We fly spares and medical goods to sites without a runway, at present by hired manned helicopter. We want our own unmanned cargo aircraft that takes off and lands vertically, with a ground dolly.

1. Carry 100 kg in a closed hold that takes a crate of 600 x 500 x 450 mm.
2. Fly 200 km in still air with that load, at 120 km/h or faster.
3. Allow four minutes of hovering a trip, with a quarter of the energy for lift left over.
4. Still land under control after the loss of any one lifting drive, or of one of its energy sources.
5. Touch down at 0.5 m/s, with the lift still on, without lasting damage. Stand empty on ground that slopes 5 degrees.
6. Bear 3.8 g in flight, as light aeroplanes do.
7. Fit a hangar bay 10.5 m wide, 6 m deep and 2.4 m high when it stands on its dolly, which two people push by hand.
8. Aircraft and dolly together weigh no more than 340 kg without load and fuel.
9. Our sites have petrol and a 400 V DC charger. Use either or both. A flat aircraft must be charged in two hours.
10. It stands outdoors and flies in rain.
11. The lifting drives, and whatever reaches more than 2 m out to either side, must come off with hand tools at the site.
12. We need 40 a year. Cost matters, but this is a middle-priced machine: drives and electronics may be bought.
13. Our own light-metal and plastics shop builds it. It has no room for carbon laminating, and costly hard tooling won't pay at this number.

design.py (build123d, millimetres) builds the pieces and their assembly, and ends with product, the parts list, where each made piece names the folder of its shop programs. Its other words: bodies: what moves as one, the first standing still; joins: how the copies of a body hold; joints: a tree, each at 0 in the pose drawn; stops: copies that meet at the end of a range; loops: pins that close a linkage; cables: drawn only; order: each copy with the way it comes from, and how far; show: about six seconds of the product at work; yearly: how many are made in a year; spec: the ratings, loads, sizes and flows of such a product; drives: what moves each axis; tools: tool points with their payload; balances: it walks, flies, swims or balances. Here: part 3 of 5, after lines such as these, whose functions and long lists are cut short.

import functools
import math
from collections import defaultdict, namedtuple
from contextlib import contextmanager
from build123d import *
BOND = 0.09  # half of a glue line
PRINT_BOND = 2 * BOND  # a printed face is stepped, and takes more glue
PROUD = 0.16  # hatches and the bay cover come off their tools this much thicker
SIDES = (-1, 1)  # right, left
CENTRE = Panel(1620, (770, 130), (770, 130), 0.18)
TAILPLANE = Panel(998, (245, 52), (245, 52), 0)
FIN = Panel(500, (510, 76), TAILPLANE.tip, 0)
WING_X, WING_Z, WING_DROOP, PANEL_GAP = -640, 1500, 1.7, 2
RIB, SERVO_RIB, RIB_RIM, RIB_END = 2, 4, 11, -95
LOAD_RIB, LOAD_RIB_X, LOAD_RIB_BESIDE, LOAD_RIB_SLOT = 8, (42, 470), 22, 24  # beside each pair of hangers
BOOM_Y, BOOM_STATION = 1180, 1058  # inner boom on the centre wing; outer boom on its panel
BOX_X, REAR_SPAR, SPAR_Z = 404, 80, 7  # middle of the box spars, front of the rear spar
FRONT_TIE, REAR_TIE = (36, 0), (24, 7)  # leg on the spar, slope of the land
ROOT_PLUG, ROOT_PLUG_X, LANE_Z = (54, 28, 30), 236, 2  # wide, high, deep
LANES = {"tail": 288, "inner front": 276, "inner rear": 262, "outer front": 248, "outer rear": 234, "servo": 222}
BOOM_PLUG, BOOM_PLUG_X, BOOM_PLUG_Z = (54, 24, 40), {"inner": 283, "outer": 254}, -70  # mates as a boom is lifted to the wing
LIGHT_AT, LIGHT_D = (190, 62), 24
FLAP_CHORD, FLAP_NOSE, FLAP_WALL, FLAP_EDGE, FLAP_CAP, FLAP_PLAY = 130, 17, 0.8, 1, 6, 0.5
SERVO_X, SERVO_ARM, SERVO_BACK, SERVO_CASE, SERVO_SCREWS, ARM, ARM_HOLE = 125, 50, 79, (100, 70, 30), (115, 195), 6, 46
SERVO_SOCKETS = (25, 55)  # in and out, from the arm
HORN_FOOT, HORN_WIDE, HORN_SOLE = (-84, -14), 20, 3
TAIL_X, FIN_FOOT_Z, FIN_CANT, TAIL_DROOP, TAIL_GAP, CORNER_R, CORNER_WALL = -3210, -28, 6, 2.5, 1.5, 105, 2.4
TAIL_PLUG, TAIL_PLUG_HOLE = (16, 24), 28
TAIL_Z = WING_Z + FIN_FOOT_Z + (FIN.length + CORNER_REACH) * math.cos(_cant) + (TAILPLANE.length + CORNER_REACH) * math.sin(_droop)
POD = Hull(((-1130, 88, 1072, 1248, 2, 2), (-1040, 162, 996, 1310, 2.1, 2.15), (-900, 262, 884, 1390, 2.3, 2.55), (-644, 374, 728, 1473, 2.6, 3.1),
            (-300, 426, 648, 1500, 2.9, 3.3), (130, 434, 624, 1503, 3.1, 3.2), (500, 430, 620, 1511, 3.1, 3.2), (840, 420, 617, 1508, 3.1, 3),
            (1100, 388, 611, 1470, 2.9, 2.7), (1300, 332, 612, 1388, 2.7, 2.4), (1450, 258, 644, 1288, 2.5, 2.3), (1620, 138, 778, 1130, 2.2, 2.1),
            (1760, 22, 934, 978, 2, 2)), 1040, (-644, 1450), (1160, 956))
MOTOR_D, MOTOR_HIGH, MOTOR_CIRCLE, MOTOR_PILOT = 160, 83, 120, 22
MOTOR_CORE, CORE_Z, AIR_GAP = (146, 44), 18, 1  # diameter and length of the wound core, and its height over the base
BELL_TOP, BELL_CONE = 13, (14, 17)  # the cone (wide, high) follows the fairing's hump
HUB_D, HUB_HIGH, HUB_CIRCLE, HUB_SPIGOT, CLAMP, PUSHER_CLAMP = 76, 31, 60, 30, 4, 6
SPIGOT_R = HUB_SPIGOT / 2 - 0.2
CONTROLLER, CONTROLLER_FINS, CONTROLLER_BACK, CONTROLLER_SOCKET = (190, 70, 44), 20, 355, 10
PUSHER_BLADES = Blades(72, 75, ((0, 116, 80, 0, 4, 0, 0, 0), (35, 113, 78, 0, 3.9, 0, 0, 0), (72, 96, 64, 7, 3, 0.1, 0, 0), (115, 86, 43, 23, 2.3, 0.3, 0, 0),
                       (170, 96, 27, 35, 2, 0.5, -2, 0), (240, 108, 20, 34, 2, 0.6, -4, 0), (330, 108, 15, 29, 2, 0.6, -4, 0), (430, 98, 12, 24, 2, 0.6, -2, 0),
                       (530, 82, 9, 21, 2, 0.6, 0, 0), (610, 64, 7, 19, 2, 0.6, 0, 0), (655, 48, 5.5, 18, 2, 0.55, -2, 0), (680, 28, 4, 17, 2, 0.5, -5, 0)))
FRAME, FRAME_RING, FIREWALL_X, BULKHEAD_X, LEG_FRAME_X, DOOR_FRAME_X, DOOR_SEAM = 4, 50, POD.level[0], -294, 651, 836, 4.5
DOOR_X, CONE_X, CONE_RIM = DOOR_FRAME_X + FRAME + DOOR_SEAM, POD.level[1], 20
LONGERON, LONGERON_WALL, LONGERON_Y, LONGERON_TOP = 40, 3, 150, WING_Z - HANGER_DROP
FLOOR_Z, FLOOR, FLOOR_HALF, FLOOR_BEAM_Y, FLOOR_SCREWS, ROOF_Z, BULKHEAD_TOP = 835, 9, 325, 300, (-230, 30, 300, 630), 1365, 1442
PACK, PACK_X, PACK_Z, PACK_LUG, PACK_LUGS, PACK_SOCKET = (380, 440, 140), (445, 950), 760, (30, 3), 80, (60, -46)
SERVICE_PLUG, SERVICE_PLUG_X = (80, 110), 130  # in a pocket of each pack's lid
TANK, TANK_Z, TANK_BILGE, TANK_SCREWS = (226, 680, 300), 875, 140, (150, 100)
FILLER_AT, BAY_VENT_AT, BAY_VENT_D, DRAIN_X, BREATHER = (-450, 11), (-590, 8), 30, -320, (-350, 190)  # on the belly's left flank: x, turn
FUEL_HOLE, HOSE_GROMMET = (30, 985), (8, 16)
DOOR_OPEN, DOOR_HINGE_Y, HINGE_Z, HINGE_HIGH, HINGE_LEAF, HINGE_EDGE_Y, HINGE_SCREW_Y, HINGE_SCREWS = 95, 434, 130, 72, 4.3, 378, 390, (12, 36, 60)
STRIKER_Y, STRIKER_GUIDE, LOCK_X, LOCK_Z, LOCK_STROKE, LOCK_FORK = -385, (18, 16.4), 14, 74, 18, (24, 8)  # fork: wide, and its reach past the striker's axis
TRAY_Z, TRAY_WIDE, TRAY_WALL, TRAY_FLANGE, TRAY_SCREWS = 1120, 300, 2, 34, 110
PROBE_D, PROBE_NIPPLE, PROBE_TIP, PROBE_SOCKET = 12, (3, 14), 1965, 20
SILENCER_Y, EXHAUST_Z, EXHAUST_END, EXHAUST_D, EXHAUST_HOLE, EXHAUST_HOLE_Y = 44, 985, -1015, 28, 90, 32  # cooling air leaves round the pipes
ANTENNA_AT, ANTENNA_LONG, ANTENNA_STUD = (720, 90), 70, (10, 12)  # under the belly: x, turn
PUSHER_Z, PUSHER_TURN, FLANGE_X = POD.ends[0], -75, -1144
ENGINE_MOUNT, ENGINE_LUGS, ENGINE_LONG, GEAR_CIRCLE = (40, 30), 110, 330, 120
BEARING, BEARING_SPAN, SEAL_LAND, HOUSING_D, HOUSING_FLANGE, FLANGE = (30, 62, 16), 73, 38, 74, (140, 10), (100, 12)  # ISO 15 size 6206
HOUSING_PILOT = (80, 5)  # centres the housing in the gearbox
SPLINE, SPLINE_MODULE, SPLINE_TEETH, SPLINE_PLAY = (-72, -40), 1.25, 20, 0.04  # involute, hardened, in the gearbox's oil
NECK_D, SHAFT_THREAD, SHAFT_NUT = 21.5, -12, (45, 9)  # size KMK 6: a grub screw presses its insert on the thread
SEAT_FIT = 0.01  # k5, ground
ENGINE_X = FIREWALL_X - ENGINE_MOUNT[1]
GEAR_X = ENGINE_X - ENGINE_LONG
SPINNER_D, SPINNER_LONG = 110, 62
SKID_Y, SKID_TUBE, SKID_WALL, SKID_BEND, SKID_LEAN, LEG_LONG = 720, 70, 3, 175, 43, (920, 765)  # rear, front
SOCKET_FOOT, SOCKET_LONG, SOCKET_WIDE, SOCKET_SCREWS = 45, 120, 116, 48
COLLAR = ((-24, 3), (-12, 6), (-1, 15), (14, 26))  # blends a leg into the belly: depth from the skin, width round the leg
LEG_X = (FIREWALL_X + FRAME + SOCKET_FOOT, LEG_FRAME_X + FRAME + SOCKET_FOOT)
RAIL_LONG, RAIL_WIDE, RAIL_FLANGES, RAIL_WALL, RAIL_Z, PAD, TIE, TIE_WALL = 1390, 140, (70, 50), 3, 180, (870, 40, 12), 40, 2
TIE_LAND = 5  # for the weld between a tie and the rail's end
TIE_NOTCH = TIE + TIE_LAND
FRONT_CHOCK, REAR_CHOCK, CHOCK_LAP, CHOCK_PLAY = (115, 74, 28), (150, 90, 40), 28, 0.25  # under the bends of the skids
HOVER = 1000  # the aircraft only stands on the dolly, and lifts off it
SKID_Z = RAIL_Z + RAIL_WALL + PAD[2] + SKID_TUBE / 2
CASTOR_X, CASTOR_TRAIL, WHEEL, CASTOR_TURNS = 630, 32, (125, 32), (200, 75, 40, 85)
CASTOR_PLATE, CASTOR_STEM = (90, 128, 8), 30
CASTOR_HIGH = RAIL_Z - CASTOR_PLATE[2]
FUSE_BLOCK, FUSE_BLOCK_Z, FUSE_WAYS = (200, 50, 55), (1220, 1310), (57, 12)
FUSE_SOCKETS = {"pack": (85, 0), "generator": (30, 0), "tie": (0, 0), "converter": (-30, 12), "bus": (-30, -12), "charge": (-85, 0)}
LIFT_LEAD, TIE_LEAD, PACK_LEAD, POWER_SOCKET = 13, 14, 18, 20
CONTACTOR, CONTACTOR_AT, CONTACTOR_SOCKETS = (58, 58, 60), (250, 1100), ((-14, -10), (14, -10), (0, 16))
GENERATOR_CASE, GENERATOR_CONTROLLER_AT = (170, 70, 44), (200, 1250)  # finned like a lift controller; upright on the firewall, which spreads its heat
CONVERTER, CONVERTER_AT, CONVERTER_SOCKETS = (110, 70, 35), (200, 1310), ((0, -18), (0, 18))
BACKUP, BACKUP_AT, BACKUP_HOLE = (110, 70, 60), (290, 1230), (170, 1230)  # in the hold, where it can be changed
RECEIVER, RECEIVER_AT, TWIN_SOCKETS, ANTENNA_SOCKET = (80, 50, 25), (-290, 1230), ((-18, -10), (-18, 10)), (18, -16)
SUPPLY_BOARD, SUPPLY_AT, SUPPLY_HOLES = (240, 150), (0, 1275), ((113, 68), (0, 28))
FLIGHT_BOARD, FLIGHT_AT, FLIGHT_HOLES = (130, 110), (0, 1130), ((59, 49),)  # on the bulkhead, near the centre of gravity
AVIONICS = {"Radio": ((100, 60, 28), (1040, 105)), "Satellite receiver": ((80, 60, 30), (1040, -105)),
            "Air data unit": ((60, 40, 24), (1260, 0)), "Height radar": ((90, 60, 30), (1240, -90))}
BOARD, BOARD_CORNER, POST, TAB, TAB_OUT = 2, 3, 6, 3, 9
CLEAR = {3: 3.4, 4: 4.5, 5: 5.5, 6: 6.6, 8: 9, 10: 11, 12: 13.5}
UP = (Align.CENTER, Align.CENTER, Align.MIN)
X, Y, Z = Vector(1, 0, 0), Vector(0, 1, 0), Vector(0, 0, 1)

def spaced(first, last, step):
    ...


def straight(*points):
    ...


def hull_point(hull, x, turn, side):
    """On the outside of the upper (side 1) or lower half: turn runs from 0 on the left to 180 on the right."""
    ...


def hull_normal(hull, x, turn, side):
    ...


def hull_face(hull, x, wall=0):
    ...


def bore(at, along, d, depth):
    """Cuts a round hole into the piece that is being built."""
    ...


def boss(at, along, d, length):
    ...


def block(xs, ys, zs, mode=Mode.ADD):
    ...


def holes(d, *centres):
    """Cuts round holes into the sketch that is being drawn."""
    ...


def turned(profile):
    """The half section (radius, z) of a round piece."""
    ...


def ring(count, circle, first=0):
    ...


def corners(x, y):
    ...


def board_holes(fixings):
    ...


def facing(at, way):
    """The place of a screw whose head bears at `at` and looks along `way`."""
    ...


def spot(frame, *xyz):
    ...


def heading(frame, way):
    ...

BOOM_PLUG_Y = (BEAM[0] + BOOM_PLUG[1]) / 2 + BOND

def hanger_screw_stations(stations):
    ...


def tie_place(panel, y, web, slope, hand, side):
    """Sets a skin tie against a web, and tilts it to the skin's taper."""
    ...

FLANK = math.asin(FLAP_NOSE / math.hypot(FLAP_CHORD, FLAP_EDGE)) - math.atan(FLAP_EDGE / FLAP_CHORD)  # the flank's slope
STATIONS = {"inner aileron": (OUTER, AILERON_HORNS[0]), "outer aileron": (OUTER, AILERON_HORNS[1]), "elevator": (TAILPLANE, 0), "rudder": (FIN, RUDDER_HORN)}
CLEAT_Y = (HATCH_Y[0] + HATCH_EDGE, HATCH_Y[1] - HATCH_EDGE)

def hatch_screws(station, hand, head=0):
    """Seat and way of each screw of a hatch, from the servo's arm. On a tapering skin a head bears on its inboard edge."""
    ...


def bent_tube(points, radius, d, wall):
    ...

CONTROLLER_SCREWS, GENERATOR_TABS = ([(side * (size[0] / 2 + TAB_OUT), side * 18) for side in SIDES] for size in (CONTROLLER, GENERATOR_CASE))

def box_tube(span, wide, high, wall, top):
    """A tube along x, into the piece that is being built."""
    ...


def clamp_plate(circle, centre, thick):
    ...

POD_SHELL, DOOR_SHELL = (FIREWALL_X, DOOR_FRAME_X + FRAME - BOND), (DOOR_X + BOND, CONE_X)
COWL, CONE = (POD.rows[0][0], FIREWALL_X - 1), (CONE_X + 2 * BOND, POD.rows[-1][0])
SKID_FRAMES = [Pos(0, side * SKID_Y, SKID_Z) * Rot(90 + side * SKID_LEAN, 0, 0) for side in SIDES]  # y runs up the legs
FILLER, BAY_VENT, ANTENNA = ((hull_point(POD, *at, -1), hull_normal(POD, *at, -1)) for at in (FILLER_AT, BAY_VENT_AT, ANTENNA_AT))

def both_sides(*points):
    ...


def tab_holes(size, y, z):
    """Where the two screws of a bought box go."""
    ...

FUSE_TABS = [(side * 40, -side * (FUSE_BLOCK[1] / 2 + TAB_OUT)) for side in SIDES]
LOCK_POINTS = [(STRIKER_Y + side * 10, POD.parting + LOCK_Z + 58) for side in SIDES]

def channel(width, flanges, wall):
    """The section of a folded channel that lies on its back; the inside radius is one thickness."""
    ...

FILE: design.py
def make_probe_cover():
    with BuildPart() as cover:
        Cylinder(PROBE_D / 2 + 3, 105, align=UP)
        bore((0, 0, 0), Z, PROBE_D - 0.4, 100)
    return cover.part


def make_streamer():
    with BuildPart() as streamer:
        with BuildSketch():
            with Locations((0, 15)):
                RectangleRounded(30, 215, 6, align=(Align.CENTER, Align.MAX))
            holes(PROBE_D + 5.8, (0, 0))
        extrude(amount=1)
    return streamer.part


# ---------------------------------------------------------------- pusher drive, all; z runs aft from the gearbox's face

STACK = 2 * BEARING[2] + BEARING_SPAN
HOUSING_LONG = STACK + 12
SHAFT_FLANGE = GEAR_X - FLANGE_X
SEAT_R, PILOT_R, SHOULDER_R = (BEARING[0] + SEAT_FIT) / 2, HOUSING_PILOT[0] / 2 - 0.02, BEARING[1] / 2 - 3
HOUSING = ((BEARING[1] / 2 + 0.5, -HOUSING_PILOT[1]), (PILOT_R - 1, -HOUSING_PILOT[1]), (PILOT_R, 1 - HOUSING_PILOT[1]), (PILOT_R, 0),
           (HOUSING_FLANGE[0] / 2, 0), (HOUSING_FLANGE[0] / 2, HOUSING_FLANGE[1]), (HOUSING_D / 2 + 3, HOUSING_FLANGE[1]), (HOUSING_D / 2, HOUSING_FLANGE[1] + 3),
           (HOUSING_D / 2, HOUSING_LONG), (BEARING[1] / 2 + 0.5, HOUSING_LONG), (BEARING[1] / 2, HOUSING_LONG - 0.5), (BEARING[1] / 2, STACK + 4), (SHOULDER_R, STACK + 4), (SHOULDER_R, STACK),
           (BEARING[1] / 2, STACK), (BEARING[1] / 2, 0.5 - HOUSING_PILOT[1]))
SPLINE_R = SPLINE_MODULE * (SPLINE_TEETH / 2 + 1)
SHAFT = ((0, SPLINE[0]), (SPLINE_R - 1, SPLINE[0]), (SPLINE_R, SPLINE[0] + 1), (SPLINE_R, SPLINE[1]), (NECK_D / 2, SPLINE[1] + 6), (NECK_D / 2, SHAFT_THREAD - 6),
         (BEARING[0] / 2, SHAFT_THREAD), (BEARING[0] / 2, 3), (SEAT_R, 3.5),
         (SEAT_R, STACK), (SEAL_LAND / 2 - 1, STACK), (SEAL_LAND / 2, STACK + 2), (SEAL_LAND / 2, SHAFT_FLANGE - FLANGE[1] - 3), (SEAL_LAND / 2 + 3, SHAFT_FLANGE - FLANGE[1]),
         (FLANGE[0] / 2, SHAFT_FLANGE - FLANGE[1]), (FLANGE[0] / 2, SHAFT_FLANGE), (SPIGOT_R, SHAFT_FLANGE), (SPIGOT_R, SHAFT_FLANGE + 9),
         (SPIGOT_R - 1, SHAFT_FLANGE + 10), (0, SHAFT_FLANGE + 10))
INNER_SPACER, OUTER_SPACER = (BEARING[0] + 0.2, 37), (2 * SHOULDER_R, BEARING[1] - 0.2)


def spline_face(play=0):
    """The section of the spline: teeth of 20 degrees. With play, that of its socket."""
    pitch, pressure = SPLINE_MODULE * SPLINE_TEETH / 2, math.radians(20)
    base, root, tip = pitch * math.cos(pressure), pitch - 1.25 * SPLINE_MODULE + 8 * play, SPLINE_R + 0.3

    def flank(tooth, side):
        def point(r):
            roll = math.acos(min(base / r, 1))
            half = math.pi / 2 / SPLINE_TEETH + math.tan(pressure) - pressure - math.tan(roll) + roll + play / pitch
            return Vector(r, 0).rotate(Axis.Z, 360 * tooth / SPLINE_TEETH + side * math.degrees(half))
        return [point(r) for r in (root, base, pitch, tip)]

    edges = []
    for tooth in range(SPLINE_TEETH):
        up, down = flank(tooth, -1), flank(tooth, 1)[::-1]
        edges += [*straight(*up[:2]), Edge.make_three_point_arc(*up[1:]), *straight(up[-1], down[0]), Edge.make_three_point_arc(*down[:3]), *straight(*down[2:], flank(tooth + 1, -1)[0])]
    return Face(Wire(edges))


def make_pusher_housing():
    with BuildPart() as housing:
        revolve(turned(HOUSING), Axis.Z)
        with PolarLocations(GEAR_CIRCLE / 2, 4, 45):
            Cylinder(CLEAR[8] / 2, HOUSING_FLANGE[1], align=UP, mode=Mode.SUBTRACT)
    return housing.part


def make_pusher_shaft():
    with BuildPart() as shaft:
        revolve(turned(SHAFT), Axis.Z)
        with BuildSketch(Plane.XY.offset(SPLINE[0])):
            Circle(SPLINE_R + 1)
            add(spline_face(), mode=Mode.SUBTRACT)
        extrude(amount=SHAFT[4][1] - SPLINE[0], mode=Mode.SUBTRACT)
        for x, y in ring(6, PUSHER_BLADES.circle):
            bore((x, y, SHAFT_FLANGE), -Z, 8, FLANGE[1])
    return shaft.part


def spacer(inside, outside):
    with BuildPart() as tube:
        Cylinder(outside / 2, BEARING_SPAN, align=UP)
        Cylinder(inside / 2, BEARING_SPAN, align=UP, mode=Mode.SUBTRACT)
    return tube.part


def make_inner_spacer():
    return spacer(*INNER_SPACER)


def make_outer_spacer():
    return spacer(*OUTER_SPACER)


def make_pusher_clamp():
    return clamp_plate(PUSHER_BLADES.circle, 5, PUSHER_CLAMP)


SPINNER_SEAT = 34


def make_spinner():
    with BuildPart() as spinner:
        with BuildSketch(Plane.XZ):
            with BuildLine():
                ThreePointArc((SPINNER_D / 2, 0), (SPINNER_D * 0.35, SPINNER_LONG * 0.6), (8, SPINNER_LONG))
                Polyline((8, SPINNER_LONG), (6, SPINNER_LONG), (6, SPINNER_SEAT), (CLEAR[5] / 2, SPINNER_SEAT), (CLEAR[5] / 2, 0), (14, 0), (14, 18), (26, 33), (28, 33),
                         (SPINNER_D / 2 - 8, 10), (SPINNER_D / 2 - 5, 0), (SPINNER_D / 2, 0))
            make_face()
        revolve(axis=Axis.Z)
    return spinner.part


# ---------------------------------------------------------------- skids and dolly

SKID_PATH = [(LEG_X[0], LEG_LONG[0], 0), (LEG_X[0], 0, 0), (LEG_X[1], 0, 0), (LEG_X[1], LEG_LONG[1], 0)]
SOCKET_BORE, SOCKET_RING, SOCKET_PAD, SOCKET_SOLE = SKID_TUBE + 0.4, SKID_TUBE + 12, 51, 8


def make_skid():
    with BuildPart() as skid:
        add(bent_tube(SKID_PATH, SKID_BEND, SKID_TUBE, SKID_WALL))
        for x, length in zip(LEG_X, LEG_LONG):
            bore((x - 40, length - SOCKET_LONG / 2, 0), X, 10.2, 80)
    return skid.part


def make_leg_socket():
    with BuildPart() as socket:
        with BuildSketch():
            Circle(SOCKET_RING / 2)
            with Locations((-SOCKET_FOOT, 0)):
                Rectangle(SOCKET_SOLE, SOCKET_WIDE, align=(Align.MIN, Align.CENTER))
                Rectangle(SOCKET_FOOT + SOCKET_PAD, 24, align=(Align.MIN, Align.CENTER))
            Circle(SOCKET_BORE / 2, mode=Mode.SUBTRACT)
        extrude(amount=SOCKET_LONG / 2, both=True)
        bore((-SOCKET_FOOT, 0, 0), X, 10.2, SOCKET_FOOT)
        bore((0, 0, 0), X, 10, SOCKET_PAD)
        for y, z in corners(SOCKET_SCREWS, SOCKET_SCREWS):
            bore((-SOCKET_FOOT, y, z), X, 8, SOCKET_SOLE)
    return socket.part


@functools.cache
def pod_body():
    return Solid.make_loft([hull_face(POD, x).outer_wire() for x in spaced(*POD_SHELL, 80)])

def leg_root(k, side):
    """The place where the rear (0) or front leg enters the belly: z points into it, and the leg leans toward x. And the way up that leg."""
    frame = SKID_FRAMES[side > 0]
    local, leg = frame.inverse(), heading(frame, Y)
    turn = min(range(90 - 85 * side, 90, side), key=lambda turn: abs(spot(local, *hull_point(POD, LEG_X[k], turn, -1)).Z))
    along, inward = spot(local, *hull_point(POD, LEG_X[k], turn, -1)).Y, -hull_normal(POD, LEG_X[k], turn, -1)
    return Plane(origin=spot(frame, LEG_X[k], along, 0), x_dir=leg - inward * leg.dot(inward), z_dir=inward).location, leg


def leg_collar(k, side):
    root, leg = leg_root(k, side)
    way = heading(root.inverse(), leg)
    with BuildPart() as collar:
        for z, width in COLLAR:
            with BuildSketch(Plane(origin=way * (z / way.Z))):
                Ellipse(SKID_TUBE / 2 / way.Z + width, SKID_TUBE / 2 + width)
        loft()
        add(Pos(0, 0, -PRINT_BOND) * root.inverse() * pod_body(), mode=Mode.SUBTRACT)
        bore(way * -SKID_TUBE, way, SKID_TUBE + 1, 2 * SKID_TUBE)
        if not k:
            split(bisect_by=Plane(root.inverse() * across(FIREWALL_X)))  # ends at the cowl's seam
        seat = collar.faces().filter_by(GeomType.BSPLINE).sort_by(SortBy.AREA)[0]
        fillet(seat.edges(), 1)
    return collar.part


def make_right_rear_collar():
    return leg_collar(0, -1)


def make_right_front_collar():
    return leg_collar(1, -1)


def make_left_rear_collar():
    return leg_collar(0, 1)


def make_left_front_collar():
    return leg_collar(1, 1)


def make_dolly_rail():
    """The inner flange is cut back at each end, where a tie lies across the web and is welded to it along both sides."""
    with BuildPart() as rail:
        extrude(Plane.YZ * channel(RAIL_WIDE, RAIL_FLANGES, RAIL_WALL), amount=RAIL_LONG / 2, both=True)
        for side in SIDES:
            bore((side * CASTOR_X, 0, 0), Z, CLEAR[12], RAIL_WALL)
            with Locations((side * RAIL_LONG / 2, -RAIL_WIDE / 2)):
                Box(2 * TIE_NOTCH, 4 * RAIL_WALL, RAIL_FLANGES[0], align=UP, mode=Mode.SUBTRACT)
    return rail.part


TIE_HALF = SKID_Y + RAIL_WIDE / 2 - 2 * RAIL_WALL  # up to the bend of the outer flange


def make_dolly_tie():
    with BuildPart() as tie:
        box_tube((-TIE_HALF, TIE_HALF), TIE, TIE, TIE_WALL, TIE)
        bore((0, 0, 0), Z, 6, TIE_WALL)  # drains the tube
    return tie.part


def skid_chock(size, side):
    """Cradles a skid where its bend begins, so that it can't slide on the dolly."""
    path = [(-size[0], 0, 0), (SKID_BEND, 0, 0), (SKID_BEND, 2 * SKID_BEND, 0)]
    with BuildPart(mode=Mode.PRIVATE) as skid:
        with BuildLine():
            FilletPolyline(*path, radius=SKID_BEND)
        with BuildSketch(Plane.YZ.offset(-size[0])):
            Circle(SKID_TUBE / 2 + CHOCK_PLAY)
        sweep()
    with BuildPart() as chock:
        with BuildSketch():
            with Locations((size[0] / 2 - CHOCK_LAP, 0)):
                RectangleRounded(*size[:2], 5)
        extrude(amount=size[2])
        add(Pos(0, 0, PAD[2] + SKID_TUBE / 2) * Rot(90 + side * SKID_LEAN, 0, 0) * skid.part, mode=Mode.SUBTRACT)
    return chock.part


def make_right_front_chock():
    return skid_chock(FRONT_CHOCK, -1)


def make_left_front_chock():
    return skid_chock(FRONT_CHOCK, 1)


# The rear chocks reach further round the bend, so that the empty aircraft can't rock back on a slope.
def make_right_rear_chock():
    return skid_chock(REAR_CHOCK, 1)


def make_left_rear_chock():
    return skid_chock(REAR_CHOCK, -1)


def make_castor_plate():
    with BuildPart() as plate:
        with BuildSketch():
            RectangleRounded(*CASTOR_PLATE[:2], 8)
            holes(CLEAR[12], (0, 0))
        extrude(amount=CASTOR_PLATE[2])
    return plate.part


def make_dolly_pad():
    with BuildPart() as pad:
        with BuildSketch():
            RectangleRounded(*PAD[:2], 10)
        extrude(amount=PAD[2])
    return pad.part


# ---------------------------------------------------------------- bought parts

HEADS = {3: (5.5, 2.5), 4: (7, 3), 5: (8.5, 4), 6: (10, 5), 8: (13, 6), 10: (16, 8), 12: (18, 10)}  # ISO 4762: head, key
BUTTONS = {8: (14, 4.4, 5)}  # ISO 7380: head, height, key
TAPPING_HEADS = {2.9: (5.5, 2.4), 4.2: (8, 3.5)}
NUTS = {10: (16, 11.4), 12: (18, 14.4), 22: (28, 4)}  # across flats, height


def key_socket(top, key, depth):
    return Pos(0, 0, top - depth) * Solid.extrude(Face(Wire.make_polygon(ring(6, key / math.cos(math.pi / 6)))), Z * depth)


def make_cap_screw(d, length):
    head, key = HEADS[d]
    with BuildPart() as screw:
        revolve(turned([(0, -length), (d / 2, -length), (d / 2, 0), (head / 2, 0), (head / 2, d), (0, d)]), Axis.Z)
        add(key_socket(d, key, 0.55 * d), mode=Mode.SUBTRACT)
    return screw.part


def make_button_screw(d, length):
    head, high, key = BUTTONS[d]
    with BuildPart() as screw:
        revolve(turned([(0, -length), (d / 2, -length), (d / 2, 0), (head / 2, 0), (head / 2, 0.15 * high), (0.4 * head, 0.6 * high), (0.22 * head, high), (0, high)]), Axis.Z)
        add(key_socket(high, key, 0.6 * high), mode=Mode.SUBTRACT)
    return screw.part


def make_tapping_screw(d, length):
    head, high = TAPPING_HEADS[d]
    with BuildPart() as screw:
        revolve(turned([(0, -length), (0.1 * d, -length), (d / 2, 0.8 * d - length), (d / 2, 0), (head / 2, 0), (head / 2, 0.57 * high), (0.32 * head, high), (0, high)]), Axis.Z)
    return screw.part


def make_nut(d):
    flats, high = NUTS[d]
    with BuildPart() as nut:
        with BuildSketch():
            RegularPolygon(flats / 2, 6, major_radius=False)
            holes(d, (0, 0))
        extrude(amount=high)
    return nut.part


def make_shaft_nut():
    outside, high = SHAFT_NUT
    with BuildPart() as nut:
        with BuildSketch():
            Circle(outside / 2)
            holes(BEARING[0], (0, 0))
            with PolarLocations(outside / 2, 4):
                Rectangle(4, 5, mode=Mode.SUBTRACT)
        extrude(amount=high)
    return nut.part


def make_round(inside, outside, high):
    """A bearing's ring, a seal or a washer."""
    with BuildPart() as piece:
        Cylinder(outside / 2, high, align=UP)
        Cylinder(inside / 2, high, align=UP, mode=Mode.SUBTRACT)
    return piece.part


def make_grommet(inside, hole):
    with BuildPart() as grommet:
        revolve(turned([(inside / 2, -6), (hole / 2, -6), (hole / 2 + 0.6, -5), (hole / 2 + 0.6, 0), (hole / 2 + 3, 0), (hole / 2 + 3, 2), (inside / 2, 2)]), Axis.Z)
    return grommet.part


def make_tube_plug(wall):
    size = LONGERON - 2 * wall + 0.3
    with BuildPart() as plug:
        block((-size / 2, size / 2), (-size / 2, size / 2), (-15, 0))
    return plug.part


def make_root_plug(male):
    """Half of the blind-mating connector at a wing root; z points out of its rib."""
    deep = ROOT_PLUG[2]
    with BuildPart() as half:
        extrude(Pos(0, 0, -deep) * plug_face(0), amount=deep)
        extrude(Pos(0, 0, -RIB - BOND - 3) * plug_face(-6), amount=3)
        if male:
            extrude(plug_face(5), amount=14)
        else:
            extrude(plug_face(4), amount=-15, mode=Mode.SUBTRACT)
    return half.part


def plug_face(inset):
    with BuildSketch(mode=Mode.PRIVATE) as plan:
        RectangleRounded(ROOT_PLUG[0] - 2 * inset, ROOT_PLUG[1] - 2 * inset, 6)
    return plan.sketch


def make_boom_plug():
    """Bonded to the side of a beam; its leads leave at both ends."""
    long, wide, high = BOOM_PLUG
    with BuildPart() as plug:
        block((-long / 2, long / 2), (-wide / 2, wide / 2), (-high, 0))
        Box(long - 10, wide - 10, 14, align=UP)
        chamfer(plug.edges().group_by(Axis.Z)[-1], 2)
    return plug.part


def make_boom_socket():
    """Its pad, toward +y, is bonded to a load rib; its leads leave on the other side."""
    long, wide, high = BOOM_PLUG
    top = LANE_Z + 12 - BOOM_PLUG_Z
    with BuildPart() as half:
        Box(long, wide, top, align=UP)
        block((-long / 2, long / 2), (0, BOOM_PLUG_Y - LOAD_RIB_BESIDE - LOAD_RIB / 2 - BOND), (top - high - 8, top))
        Box(long - 8, wide - 8, 15, align=UP, mode=Mode.SUBTRACT)
    return half.part


def make_tail_socket():
    with BuildPart() as half:
        revolve(turned([(0, -10), (5.9, -10), (5.9, 0), (9, 0), (9, 2), (6, 2), (6, 11), (0, 11)]), Axis.Z)
    return half.part


def make_tail_plug():
    with BuildPart() as plug:
        Cylinder(TAIL_PLUG[0] / 2, TAIL_PLUG[1], align=UP)
        bore((0, 0, 0), Z, 12, 11)
    return plug.part


def make_rubber_mount():
    with BuildPart() as mount:
        Cylinder(ENGINE_MOUNT[0] / 2, ENGINE_MOUNT[1], align=UP)
        bore((0, 0, 0), Z, 8, 12)
        bore((0, 0, ENGINE_MOUNT[1]), -Z, 8, 12)
    return mount.part


def make_board_post():
    """Stud below, thread above."""
    with BuildPart() as post:
        revolve(turned([(0, -4), (1.5, -4), (1.5, 0), (3.5, 0), (3.5, POST), (1.5, POST), (1.5, 1), (0, 1)]), Axis.Z)
    return post.part


def make_shoulder_screw():
    with BuildPart() as screw:
        revolve(turned([(0, -ARM), (2, -ARM), (2, 0), (2.5, 0), (2.5, 7), (4.5, 7), (4.5, 11), (0, 11)]), Axis.Z)
        add(key_socket(11, 2.5, 2.5), mode=Mode.SUBTRACT)
    return screw.part


def make_motor_stator():
    """Base, bearing tube with two outer races, and the wound core."""
    rim, top, web = MOTOR_CORE[0] / 2, CORE_Z + MOTOR_CORE[1], CORE_Z + MOTOR_CORE[1] / 2
    yoke, tube = rim - 24, MOTOR_HIGH - BELL_TOP - 4
    with BuildPart() as stator:
        revolve(turned([(18.1, 0), (MOTOR_D / 2, 0), (MOTOR_D / 2, 10), (27, 10), (27, web - 3), (yoke, web - 3), (yoke, CORE_Z), (rim, CORE_Z), (rim, top), (yoke, top),
                        (yoke, web + 3), (24, web + 3), (24, tube), (18.1, tube), (18.1, tube - 12), (22, tube - 12), (22, 16), (18.1, 16)]), Axis.Z)
        block((-MOTOR_D / 2 - 12, -MOTOR_D / 2 + 6), (-12, 12), (0, 11))
        block((-MOTOR_D / 2 - 12, -MOTOR_D / 2 - 2), (-12, 12), (0, 18))
        for x, y in ring(4, MOTOR_CIRCLE, 45):
            bore((x, y, 0), Z, 8, 10)
    return stator.part


def make_motor_bell():
    """Magnet ring, vented top, and the shaft with two inner races."""
    rim, magnets, under, shoulder = MOTOR_D / 2, MOTOR_CORE[0] / 2 + AIR_GAP, MOTOR_HIGH - BELL_TOP, MOTOR_HIGH - BELL_CONE[1]
    with BuildPart() as bell:
        revolve(turned([(0, 3), (18, 3), (18, 16), (12.5, 16), (12.5, under - 16), (18, under - 16), (18, under),
                        (magnets - 5, under), (magnets, shoulder - 2), (magnets, 13), (rim, 13), (rim, shoulder),
                        (rim - BELL_CONE[0], MOTOR_HIGH), (MOTOR_PILOT / 2 - 0.02, MOTOR_HIGH), (MOTOR_PILOT / 2 - 0.02, MOTOR_HIGH + 5), (0, MOTOR_HIGH + 5)]), Axis.Z)
        for x, y in ring(6, HUB_CIRCLE):
            bore((x, y, under), Z, 8, BELL_TOP)
        for x, y in ring(6, 106, 30):
            bore((x, y, under), Z, 24, BELL_TOP)
    return bell.part


def make_controller(size=CONTROLLER, tabs=CONTROLLER_SCREWS):
    long, wide, high = size
    with BuildPart() as case:
        Box(long, wide, high - CONTROLLER_FINS, align=UP)
        with GridLocations(7, 0, long // 7, 1):  # across, so that the air from above leaves to both sides
            Box(1.5, wide - 6, high, align=UP)
        for x, y in tabs:
            block((x - 10, x + 10), (y - 7, y + 7), (0, TAB))
            bore((x, y, 0), Z, CLEAR[5], TAB)
        for side in SIDES:
            boss((side * long / 2, 0, CONTROLLER_SOCKET), X * side, 18, 14)
    return case.part


def make_box(size, screw=5, sockets=((0, 0),), tabs=None, socket_d=15):
    """A sealed unit with two tabs, and keyed sockets on its lid."""
    with BuildPart() as case:
        Box(*size, align=UP)
        fillet(case.edges().filter_by(Axis.Z), 5)
        for x, y in tabs or tab_holes(size, 0, 0):
            block((x - TAB_OUT - 1, x + TAB_OUT + 1) if not tabs else (x - 8, x + 8), (y - 8, y + 8) if not tabs else (y - TAB_OUT - 1, y + TAB_OUT + 1), (0, TAB))
            bore((x, y, 0), Z, CLEAR[screw], TAB)
        for x, y in sockets:
            boss((x, y, size[2]), Z, socket_d, 8)
    return case.part


def make_fuse_block():
    return make_box(FUSE_BLOCK, 5, corners(*FUSE_WAYS) + list(FUSE_SOCKETS.values()), FUSE_TABS, POWER_SOCKET)


def make_servo_case():
    long, deep, high = SERVO_CASE
    rear = SERVO_SCREWS[0] - 10
    with BuildPart() as case:
        block((rear, rear + long), (-SERVO_BACK, deep - SERVO_BACK), (-high / 2, high / 2))
        fillet(case.edges().filter_by(Axis.Y), 6)
        bore((SERVO_X, deep - SERVO_BACK, 0), -Y, 10.1, 20)
        for x in SERVO_SCREWS:
            bore((x, -SERVO_BACK, 0), Y, 4, 10)
        for y in SERVO_SOCKETS:
            boss((rear + long, -y, 0), X, 10, 3)
    return case.part


def make_servo_arm():
    with BuildPart() as arm:
        with BuildSketch(Plane.XZ):
            with Locations((0, -SERVO_ARM / 2)):
                SlotCenterToCenter(SERVO_ARM, 13, rotation=90)
            Circle(10)
            holes(4, (0, -SERVO_ARM))
        extrude(amount=ARM / 2, both=True)
        boss((0, 0, 0), -Y, 10, SERVO_BACK - SERVO_CASE[1] + 19.9)
    return arm.part


def make_pushrod():
    with BuildPart() as rod:
        boss((6, 0, 0), X, 5, SERVO_X - 12)
        for x, way in ((0, X), (SERVO_X, -X)):
            boss((x, -3.3, 0), Y, 14, 6.6)
            boss(X * x + way * 5, way, 6.4, 18)
            bore((x, -3.3, 0), Y, 5.05, 6.6)
    return rod.part


def make_position_light():
    with BuildPart() as light:
        revolve(turned([(0, -14), (LIGHT_D / 2, -14), (LIGHT_D / 2, 0), (19, 0), (19, 2), (12, 5), (0, 6)]), Axis.Z)
    return light.part


def make_antenna():
    stud, deep = ANTENNA_STUD
    with BuildPart() as antenna:
        revolve(turned([(0, -deep), (stud / 2, -deep), (stud / 2, 0), (11, 0), (11, 2), (5, 8), (3.5, ANTENNA_LONG - 2), (2, ANTENNA_LONG), (0, ANTENNA_LONG)]), Axis.Z)
    return antenna.part


def make_stop_button():
    with BuildPart() as button:
        revolve(turned([(0, -40), (11, -40), (11, 0), (15, 0), (15, 5), (9, 5), (9, 10), (17, 10), (16, 16), (0, 18)]), Axis.Z)
    return button.part


def make_master_switch():
    with BuildPart() as switch:
        revolve(turned([(0, -40), (11, -40), (11, 0), (15, 0), (15, 3), (13, 4), (0, 4)]), Axis.Z)
        block((-4, 4), (-1, 1), (0, 4), Mode.SUBTRACT)
    return switch.part


def make_capped_inlet(cap):
    """A coupling for a 22 mm hole, with its cap on."""
    with BuildPart() as inlet:
        revolve(turned([(0, -40), (11, -40), (11, 0), (cap / 2, 0), (cap / 2, 10), (cap / 2 - 3, 13), (0, 13)]), Axis.Z)
    return inlet.part


def make_battery_pack():
    """Four lugs rest on the floor beams; the socket is on its back, and the service plug in a pocket of its lid."""
    long, wide, high = PACK
    seat = FLOOR_Z - PACK_Z
    with BuildPart() as pack:
        Box(long, wide, high)
        fillet(pack.edges().filter_by(Axis.X).group_by(Axis.Z)[0], 45)
        boss((-long / 2, *PACK_SOCKET), -X, 32, 12)
        with Locations((SERVICE_PLUG_X, 0, high / 2 - 25)):
            Box(*SERVICE_PLUG, 25, align=UP, mode=Mode.SUBTRACT)
            Box(24, 60, 22, align=UP)
        for x, y in corners(PACK_LUGS, FLOOR_BEAM_Y):
            xs, side = (x - PACK_LUG[0] / 2, x + PACK_LUG[0] / 2), math.copysign(1, y)
            block(xs, (side * (wide / 2 - 20), y - side * (LONGERON / 2 + 2)), (seat - 30, seat + PACK_LUG[1]))
            block(xs, (side * wide / 2, y + side * 10), (seat, seat + PACK_LUG[1]))
            bore((x, y, seat), Z, CLEAR[5], PACK_LUG[1])
    return pack.part


TANK_PLACE = Pos(BULKHEAD_X, 0, TANK_Z)
TANK_INLET = FILLER[0] - FILLER[1] * 58
TANK_VENT = Vector(BREATHER[0], TANK[1] / 2 + 10, FUEL_HOLE[1])  # a standpipe inside reaches the top


def make_fuel_tank():
    """Closed: it is filled through a hose from the dry-break coupling in the belly."""
    long, wide, high = TANK
    with BuildPart() as tank:
        block((-long, 0), (-wide / 2, wide / 2), (-high / 2, high / 2))
        chamfer(tank.edges().filter_by(Axis.X).group_by(Axis.Z)[0], TANK_BILGE)
        fillet(tank.edges(), 20)
        boss(TANK_INLET - TANK_PLACE.position, -FILLER[1], 16, 25)
        boss(TANK_VENT - TANK_PLACE.position, -Y, 8, 14)
        for y, z in both_sides(FUEL_HOLE):
            boss((-long, y, z - TANK_Z), -X, 12, 3)
        for y, z in corners(*TANK_SCREWS):
            bore((0, y, z), -X, 8, 16)
    return tank.part


THROTTLE_AT, THROTTLE_SCREWS = (-160, 0, 85), 38


def make_engine():
    """Four opposed cylinders, starter-generator in front, silencers below, reduction gear behind."""
    with BuildPart() as engine:
        for y, z in corners(ENGINE_LUGS, ENGINE_LUGS)[:2]:
            with BuildSketch(Plane.YZ):
                SlotCenterToCenter(2 * math.hypot(y, z), 44, rotation=math.degrees(math.atan2(z, y)))
                holes(CLEAR[8], (y, z), (-y, -z))
            extrude(amount=-8)
        boss((0, 0, 0), -X, 170, 46)
        boss((-46, 0, 0), -X, 150, 220)
        boss((-266, 0, 0), -X, HOUSING_FLANGE[0], ENGINE_LONG - 266)
        block((THROTTLE_AT[0] - 50, THROTTLE_AT[0] + 50), (-32, 32), (0, THROTTLE_AT[2]))
        for side in SIDES:
            for x in (-105, -205):
                boss((x, 0, 0), Y * side, 70, 190)
                for y in range(92, 180, 20):
                    boss((x, side * y, 0), Y * side, 96, 5)
                boss((x, side * 190, 0), Y * side, 16, 18)
                boss((x, side * 80, 0), Vector(0, -side * 0.3, -1), 34, 130)
            boss((-60, side * SILENCER_Y, -128), -X, 76, 180)
            boss((-215, side * SILENCER_Y, -128), -Z, EXHAUST_D + 6, PUSHER_Z - 128 - EXHAUST_Z + 18)
            boss((-215, side * SILENCER_Y, EXHAUST_Z - PUSHER_Z), -X, EXHAUST_D, ENGINE_X - 215 - EXHAUST_END)
            bore((EXHAUST_END - ENGINE_X, side * SILENCER_Y, EXHAUST_Z - PUSHER_Z), X, EXHAUST_D - 2, 100)
            bore((THROTTLE_AT[0] + side * THROTTLE_SCREWS, 0, THROTTLE_AT[2]), -Z, 5, 14)
        bore(THROTTLE_AT, -Z, 40, 30)
        bore((-ENGINE_LONG, 0, 0), X, SHAFT_NUT[0] + 3, -SPLINE[1])
        bore((-ENGINE_LONG - SPLINE[1] - 0.1, 0, 0), X, SHAFT_NUT[0] + 7, SPLINE[1] - SPLINE[0] + 18.1)
        bore((-ENGINE_LONG, 0, 0), X, HOUSING_PILOT[0], HOUSING_PILOT[1] + 1)
        add(Pos(0.2 - ENGINE_LONG, 0, 0) * Rot(0, 90, 0) * make_round(2 * SHOULDER_R - 2, BEARING[1] - 1, HOUSING_PILOT[1] + 1))  # backs the bearing's outer ring
        for y, z in ring(4, GEAR_CIRCLE, 45):
            bore((-ENGINE_LONG, y, z), X, 8, 20)
    return engine.part


def make_engine_output():
    """The spline floats in it, with 3 mm at its end."""
    with BuildPart() as output:
        boss((0, 0, SPLINE[1]), -Z, SHAFT_NUT[0] + 6.9, SPLINE[1] - SPLINE[0] + 17.9)
        extrude(Pos(0, 0, SPLINE[0] - 3) * spline_face(SPLINE_PLAY), amount=50, dir=Z, mode=Mode.SUBTRACT)
    return output.part


def make_throttle_body():
    with BuildPart() as body:
        Box(2 * THROTTLE_SCREWS + 16, 54, TAB, align=UP)
        Cylinder(26, 60, align=UP)
        block((-20, 20), (22, 70), (10, 55))
        bore((0, 0, 0), Z, 40, 60)
        bore((0, -26, 32), Y, 6.1, 60)
        for side in SIDES:
            bore((side * THROTTLE_SCREWS, 0, 0), Z, CLEAR[5], TAB)
    return body.part


def make_throttle_plate():
    with BuildPart() as plate:
        Cylinder(19.6, 1.5)
        boss((0, -26, 0), Y, 6, 59.9)
    return plate.part


def stop_dog(first, last, inside, zs):
    """A sector round a hinge's knuckle, into the piece that is being built."""
    revolve(turned([(inside, zs[0]), (17, zs[0]), (17, zs[1]), (inside, zs[1])]).rotate(Axis.Z, first), Axis.Z, last - first)


def make_hinge_leaf(side):
    """The pod's half (-1) of a lift-off door hinge, with its pin, or the door's half (1). Their dogs meet when the door is open."""
    with BuildPart() as leaf:
        block((side * DOOR_SEAM / 2, side * (DOOR_SEAM / 2 - HINGE_LEAF)), (HINGE_EDGE_Y - DOOR_HINGE_Y, 0), (0, side * HINGE_HIGH))
        boss((0, 0, 0), Z * side, 20, HINGE_HIGH)
        if side < 0:
            boss((0, 0, 0), Z, 11.9, HINGE_HIGH + 0.2)
            boss((0, 0, 0), Z, 10, HINGE_HIGH + 14)
            stop_dog(90 + DOOR_OPEN, 145 + DOOR_OPEN, 8, (-20, 0))
            stop_dog(90 + DOOR_OPEN, 145 + DOOR_OPEN, 10.3, (0, 12))
        else:
            stop_dog(40, 90, 8, (0, 12))
            bore((0, 0, 0), Z, 12, HINGE_HIGH)
        for z in HINGE_SCREWS:
            bore((-DOOR_SEAM / 2, HINGE_SCREW_Y - DOOR_HINGE_Y, side * z), X, 4, DOOR_SEAM)
    return leaf.part


def make_lock_case():
    with BuildPart() as case:
        block((-2 * LOCK_X, 0), (-18, 18), (11, LOCK_Z + 48))
        block((-TAB - 1, 0), (-18, 18), (LOCK_Z + 48, LOCK_Z + 66))
        block((-LOCK_X - 3.1, -LOCK_X + 3.1), (-LOCK_FORK[0] / 2 - 0.1, LOCK_FORK[0] / 2 + 0.1), (11, 55 + LOCK_STROKE), Mode.SUBTRACT)
        for y, z in LOCK_POINTS:
            bore((0, y - STRIKER_Y, z - POD.parting), -X, CLEAR[4], TAB + 1)
        for z in (LOCK_Z, LOCK_Z + 30):  # release cable, lead
            boss((-2 * LOCK_X, 0, z), -X, 12, 6)
    return case.part


def make_lock_bolt():
    """A fork that straddles the striker's neck; the ramps of its prongs draw the door against its seal."""
    wide, reach = LOCK_FORK
    with BuildPart() as bolt:
        with BuildSketch(Plane.XZ):
            with Locations((-LOCK_X, 0)):
                Polygon((-1, -reach), (3, -reach), (3, 55), (-3, 55), (-3, 0), align=None)
        extrude(amount=wide / 2, both=True)
        with BuildSketch(Plane.YZ):
            with Locations((0, -reach)):
                SlotCenterToCenter(2 * reach, 10, rotation=90)
        extrude(amount=-2 * LOCK_X, mode=Mode.SUBTRACT)
    return bolt.part


def make_cargo_rail():
    with BuildPart() as rail:
        span = (FLOOR_SCREWS[0] - 30, FLOOR_SCREWS[-1] + 15)
        block(span, (-17, 17), (0, 13))
        block(span, (-5, 5), (5, 13), Mode.SUBTRACT)
        block(span, (-10, 10), (5, 10), Mode.SUBTRACT)
        for x in FLOOR_SCREWS:
            bore((x, 0, 0), Z, CLEAR[5], 5)
            bore((x, 0, 5), Z, 19, 8)
    return rail.part


def make_castor_stem():
    with BuildPart() as stem:
        revolve(turned([(0, -22), (10, -22), (10, -12.1), (30, -12.1), (30, -3), (14, 0), (6, 0), (6, CASTOR_STEM), (0, CASTOR_STEM)]), Axis.Z)
    return stem.part


def make_castor_fork():
    axle = WHEEL[0] / 2 - CASTOR_HIGH
    with BuildPart() as fork:
        with BuildSketch(Plane.XZ) as cheek:
            Polygon((-30, -18), (-CASTOR_TRAIL - 20, axle - 12), (-CASTOR_TRAIL + 16, axle - 12), (30, -30), (30, -18), align=None)
            fillet(cheek.vertices().sort_by(Axis.Y)[:2], 10)
        extrude(amount=WHEEL[1] / 2 + 5, both=True)
        block((-100, 100), (-WHEEL[1] / 2 - 2, WHEEL[1] / 2 + 2), (-200, -24), Mode.SUBTRACT)
        boss((0, 0, -24), Z, 66, 11.8)
        block((-CASTOR_TRAIL - 60, -25), (-14, 14), (-24, -20))  # the brake's pedal
        bore((0, 0, -22.1), Z, 20.1, 12)
        boss((-CASTOR_TRAIL, -WHEEL[1] / 2 - 9, axle), Y, 12, WHEEL[1] + 18)
    return fork.part


def make_castor_wheel():
    r, w = WHEEL[0] / 2, WHEEL[1] / 2
    half = [(6.05, w + 1.8), (14, w + 1.8), (16, 6), (r - 20, 6), (r - 17, w), (r - 5, w), (r, w - 7)]
    with BuildPart() as wheel:
        revolve(turned(half + [(a, -b) for a, b in half[::-1]]), Axis.Z)
    return wheel.part


# ---------------------------------------------------------------- where each copy goes, in the order of assembly

PLACES, BODIES, JOINS, JOINTS, LOOPS, DRIVES, ORDER = defaultdict(list), {"dolly": []}, [], [], [], [], [[]]
HANDS = {-1: "right", 1: "left"}
ON_EDGE = Rot(90, 0, 0)  # stands a rib or a control surface in its panel


def xyz(vector):
    return [round(v, 4) for v in Vector(vector)]


def copy(piece, place, body="aircraft", **joins):
    """Lists one copy and its joins, and gives its name."""
    PLACES[piece].append(place)
    name = f"{piece}-{len(PLACES[piece])}"
    BODIES.setdefault(body, []).append(name)
    JOINS.extend([name, other, how] for how, others in joins.items() for other in others)
    return name


def step(copies, way, travel, **more):
    ORDER[-1].append({"put": list(copies), "from": xyz(way), "travel": round(travel), **more})
    return list(copies)


def put(piece, place, way=Z, travel=100, body="aircraft", **joins):
    return step([copy(piece, place, body, **joins)], way, travel)[0]


@contextmanager
def group(name, way, travel, **more):
    """What is put inside is built aside, and then comes in as one."""
    ORDER.append([])
    yield
    steps = ORDER.pop()
    ORDER[-1].append({"group": name, "steps": steps})
    step([f"@{name}"], way, travel, **more)


def screws(piece, frame, seats, way=(0, 0, 1), body="aircraft", then=()):
    """Like screws, whose heads bear at the seats and look along way, both in the frame. then: the rest of the way out."""
    clear = int(piece.split("x")[-1]) + 5
    names = [copy(piece, frame * facing(seat, way), body) for seat in seats]
    if then:
        ORDER[-1].append({"put": names, "path": [xyz(move) for move in (heading(frame, way) * clear, *then)]})
    else:
        step(names, heading(frame, way), clear)


def inserts(piece, frame, seats, way=(0, 0, 1), travel=20, body="aircraft", then=(), **joins):
    """Like sleeves or rivet nuts, flush with the face that looks along way."""
    names = [copy(piece, frame * facing(seat, -Vector(way)), body, **joins) for seat in seats]
    if then:
        ORDER[-1].append({"put": names, "path": [xyz(move) for move in (heading(frame, way) * travel, *then)]})
    else:
        step(names, heading(frame, way), travel)


def hinge(name, frame, at=(0, 0, 0), axis=(0, 0, 1), on="aircraft", **more):
    JOINTS.append({"name": name, "type": "hinge", "on": on, "moves": name, "at": xyz(spot(frame, *at)), "axis": xyz(heading(frame, axis)), **more})


def drive(joint, by, rated, peak, speed):
    DRIVES.append({"joint": joint, "by": by, "rated": rated, "peak": peak, "speed": speed, "brake": False})


def across(x, way=1):
    """The plane (y, z) of a frame at x; it looks forward, or aft."""
    return Plane(origin=(x, 0, 0), x_dir=Y * way, z_dir=X * way).location


WING = Pos(WING_X, 0, WING_Z)
PANELS = {s: WING * Pos(0, s * (CENTRE.length + PANEL_GAP), 0) * Rot(-s * WING_DROOP, 0, 0) for s in SIDES}
FINS = {s: Pos(TAIL_X, s * BOOM_Y, WING_Z + FIN_FOOT_Z) * Rot(-s * (90 - FIN_CANT), 0, 0) for s in SIDES}
TAILPLANES = {s: Pos(TAIL_X, s * TAIL_GAP, TAIL_Z) * Rot(-s * TAIL_DROOP, 0, 0) for s in SIDES}
BOOMS = {(s, kind): PANELS[s] * Pos(-WING_X, s * BOOM_STATION, 0) if kind == "outer" else Pos(0, s * BOOM_Y, WING_Z)
         for s, kind in ((-1, "outer"), (-1, "inner"), (1, "inner"), (1, "outer"))}
ENGINE = Pos(ENGINE_X, 0, PUSHER_Z)
GEARBOX = Pos(GEAR_X, 0, PUSHER_Z) * Rot(0, -90, 0)
PUSHER_SHAFT = GEARBOX * Rot(0, 0, -PUSHER_TURN)
FIREWALL_FACE, BULKHEAD_BACK = across(FIREWALL_X + FRAME), across(BULKHEAD_X, -1)
FUSE_BLOCKS = {s: FIREWALL_FACE * Pos(0, z) * Rot(0, 0, 90 - 90 * s) for s, z in zip((1, -1), FUSE_BLOCK_Z)}
CONTACTORS = {s: FIREWALL_FACE * Pos(s * CONTACTOR_AT[0], CONTACTOR_AT[1]) for s in SIDES}
GENERATOR_CONTROLLER = FIREWALL_FACE * Pos(*GENERATOR_CONTROLLER_AT) * Rot(0, 0, 90)
CONVERTERS = {s: BULKHEAD_BACK * Pos(-s * CONVERTER_AT[0], CONVERTER_AT[1]) for s in SIDES}
BACKUP_PLACE, RECEIVER_PLACE = (across(BULKHEAD_X + FRAME) * Pos(*at) for at in (BACKUP_AT, RECEIVER_AT))
SUPPLY_PLACE, FLIGHT_PLACE = (BULKHEAD_BACK * Pos(-y, z) for y, z in (SUPPLY_AT, FLIGHT_AT))
AVIONICS_PLACES = {name: Pos(*at, TRAY_Z - TRAY_WALL) * Rot(180, 0, 0) if name == "Height radar" else Pos(*at, TRAY_Z) for name, (size, at) in AVIONICS.items()}
ANTENNA_PLACE = facing(ANTENNA[0] + ANTENNA[1] * BOND, ANTENNA[1])
LOCK = Pos(DOOR_FRAME_X, STRIKER_Y, POD.parting)
DOOR_HINGE = Pos(DOOR_X - DOOR_SEAM / 2, DOOR_HINGE_Y, POD.parting)
NOSE = Pos(CONE[1], 0, POD.ends[1])
BOOM_PLUGS = {(s, kind): boom * Pos(WING_X + BOOM_PLUG_X[kind], -s * BOOM_PLUG_Y, BOOM_PLUG_Z) * Rot(0, 0, 90 - 90 * s) for (s, kind), boom in BOOMS.items()}
TAIL_SOCKETS = {s: FINS[s] * facing((LANES["servo"], 0, 0), Y * s) for s in SIDES}
CORNERS = {-1: FINS[-1] * Pos(0, FIN.length, 0), 1: TAILPLANES[1] * Pos(0, TAILPLANE.length, 0)}


def fit_box(piece, place, size, wall, screw="Screw M5x12", tabs=None, body="aircraft"):
    """A bought box, on two rivet nuts in its wall."""
    tabs = tabs or tab_holes(size, 0, 0)
    inserts(f"Rivet nut {screw[6:8]}", place, [(x, y, 0) for x, y in tabs], body=body, crimp=[wall])
    put(piece, place, heading(place, Z), 80, body)
    screws(screw, place, [(x, y, TAB) for x, y in tabs], body=body)


def fit_board(piece, place, fixings):
    step([copy("Board post", place * Pos(x, y)) for x, y in board_holes(fixings)], heading(place, Z), 20)
    put(piece, place * Pos(0, 0, POST), heading(place, Z), 40)
    screws("Screw M3x6", place, [(x, y, POST + BOARD) for x, y in board_holes(fixings)])


def fit_root_plug(piece, frame, y, way, rib):
    """Half a root connector; it looks along way out of the rib's face at y."""
    place = frame * Plane(origin=(ROOT_PLUG_X, y, LANE_Z), x_dir=X, z_dir=way).location
    put(piece, place, heading(place, -Z), 30, glue=[rib])


def fit_hangers(frame, web, stations, screw, thick):
    step([copy("Hanger" if abs(y) == LONGERON_Y else "Boom hanger", frame * Pos(web, y, 0)) for y in stations], heading(frame, -Z), 100)
    screws(screw, frame, [(web - thick, y, 0) for y in hanger_screw_stations(stations)], (-1, 0, 0), then=(X * -20, heading(frame, Z) * 120))


def fit_ties(frame, panel, hand, stations, *spars):
    """Bonds skin ties to each (spar, its front face), and gives those of the lower (-1) and the upper skin."""
    ties = {side: [] for side in SIDES}
    for spar, web in spars:
        piece, (leg, slope) = ("Rear skin tie", REAR_TIE) if web == REAR_SPAR else ("Front skin tie", FRONT_TIE)
        for side in SIDES:
            ties[side] += step([copy(piece, frame * tie_place(panel, y, web, slope, hand, side), glue=[spar]) for y in stations], heading(frame, Z * side), 60)
    return ties

def fit_servo(name, station, hand):
    """A servo on its rib; station lies on the hinge line, in the plane of the arm."""
    case = station * Rot(90 - 90 * hand, 0, 0)
    parts = [copy("Servo", case), copy("Servo arm", station * Pos(SERVO_X, 0, 0) * Rot(0, 0, 90 - 90 * hand), f"{name} servo")]
    step(parts, heading(station, -Z), 120)
    screws("Screw M4x12", case, [(x, -SERVO_BACK - SERVO_RIB, 0) for x in SERVO_SCREWS], (0, -1, 0))
    return parts


def fit_surface(name, piece, length, middle, station):
    with group(name, heading(middle, -X), 60):
        surface = put(piece, middle * ON_EDGE, body=name)
        rib = station * ON_EDGE * Pos(0, 0, (HORN_WIDE - ARM) / 2)
        off = rib.position - middle.position
        put("Horn rib", rib, off.normalized(), length / 2 - off.length + HORN_WIDE, name, glue=[surface])
        for side in SIDES:
            put("Surface cap", middle * Pos(0, side * (length - FLAP_CAP) / 2, 0) * ON_EDGE, heading(middle, Y * side), 20, name, glue=[surface])


def fit_cleats(kind, station, hand, lower_skin):
    for letter, y in zip(("", "") if kind == "elevator" else (" A", " B"), CLEAT_Y):
        put(f"{kind.capitalize()} cleat{letter}", station * Pos(0, hand * y, 0) * ON_EDGE, heading(station, Z), 90, glue=[lower_skin])


def fit_linkage(name, kind, station, hand, servo, throw):
    """Closes a servo's hatch. Arm, pushrod and horn make a parallelogram, so the surface turns as its servo does."""
    cover = put(f"{name.split()[0].capitalize()} {kind} hatch", station * Pos(0, -hand * STATIONS[kind][1], 0), heading(station, -Z), 60)
    for seat, way in hatch_screws(kind, hand, TAPPING_HEADS[2.9][0]):
        put("Tapping screw 2.9x9.5", station * facing(seat + way * PROUD, way), heading(station, way), 15)
    put("Horn", station * ON_EDGE * Rot(0, 0, -math.degrees(FLANK)) * Pos(0, -FLAP_NOSE), heading(station, -Z), 20, name, glue=BODIES[name][:1])
    put("Pushrod", station * Pos(0, hand * (ARM / 2 + 3.5), -SERVO_ARM), heading(station, -Z), 30, f"{name} pushrod")
    pins = [copy("Shoulder screw", station * facing((x, hand * ARM / 2, -SERVO_ARM), Y * hand), body) for x, body in ((0, name), (SERVO_X, f"{name} servo"))]
    step(pins, heading(station, Y * hand), 20)
    put(f"{kind.capitalize()} fairing", station, heading(station, -Z), 80, glue=[cover])
    hinge(f"{name} servo", station, (SERVO_X, 0, 0), (0, 1, 0), range=[-throw, throw])
    hinge(f"{name} pushrod", station, (SERVO_X, 0, -SERVO_ARM), (0, 1, 0), f"{name} servo")
    hinge(name, station, axis=(0, 1, 0))
    LOOPS.append({"between": [f"{name} pushrod", name], "at": xyz(spot(station, 0, 0, -SERVO_ARM)), "axis": xyz(heading(station, Y))})
    drive(f"{name} servo", servo, 10, 20, 100)


def build_dolly():
    rails = [put("Dolly rail", Pos(0, s * SKID_Y, RAIL_Z) * Rot(0, 0, 90 - 90 * s), body="dolly") for s in SIDES]
    step([copy("Dolly tie", Pos(s * ((RAIL_LONG - TIE) / 2 - TIE_LAND), 0, RAIL_Z + RAIL_WALL) * Rot(0, 0, 90), "dolly", weld=rails) for s in SIDES], Z, 100)
    for (x, y), turn in zip(corners(CASTOR_X, SKID_Y), CASTOR_TURNS):
        name = f"{'front' if x > 0 else 'rear'} {HANDS[y // SKID_Y]}"
        put("Castor plate", Pos(x, y, CASTOR_HIGH), -Z, 20, "dolly", weld=[rails[y > 0]])
        stem = Pos(x, y, CASTOR_HIGH) * Rot(0, 0, turn)
        axle = stem * Pos(-CASTOR_TRAIL, 0, WHEEL[0] / 2 - CASTOR_HIGH) * ON_EDGE
        step([copy("Castor stem", stem, "dolly"), copy("Castor fork", stem, f"{name} castor"), copy("Castor wheel", axle, f"{name} wheel")], -Z, 40)
        put("Nut M12", Pos(x, y, RAIL_Z + RAIL_WALL), Z, 80, "dolly")
        hinge(f"{name} castor", stem, on="dolly")
        hinge(f"{name} wheel", axle, on=f"{name} castor")
    for s, rail in zip(SIDES, rails):
        middle = Pos(sum(LEG_X) / 2, s * SKID_Y, RAIL_Z + RAIL_WALL)
        put("Dolly pad", middle, body="dolly", glue=[rail])
        for end, turn in (("front", 0), ("rear", 180)):
            put(f"{HANDS[s].capitalize()} {end} chock", middle * Rot(0, 0, turn) * Pos((LEG_X[1] - LEG_X[0]) / 2 - SKID_BEND, 0), body="dolly", glue=[rail])
    JOINTS.append({"name": "take-off", "type": "slide", "on": "dolly", "moves": "aircraft", "at": [0, 0, SKID_Z], "axis": [0, 0, 1], "range": [0, HOVER], "lifts_off": True, "comes_out": True})


def fit_leg_sockets(k):
    for skid in SKID_FRAMES:
        socket = skid * Pos(LEG_X[k], LEG_LONG[k] - SOCKET_LONG / 2, 0) * Rot(-90, 0, 0)
        put("Leg socket", socket, X, 100)
        screws("Screw M8x12", socket, [(-SOCKET_FOOT - FRAME, y, z) for y, z in corners(SOCKET_SCREWS, SOCKET_SCREWS)], (-1, 0, 0))
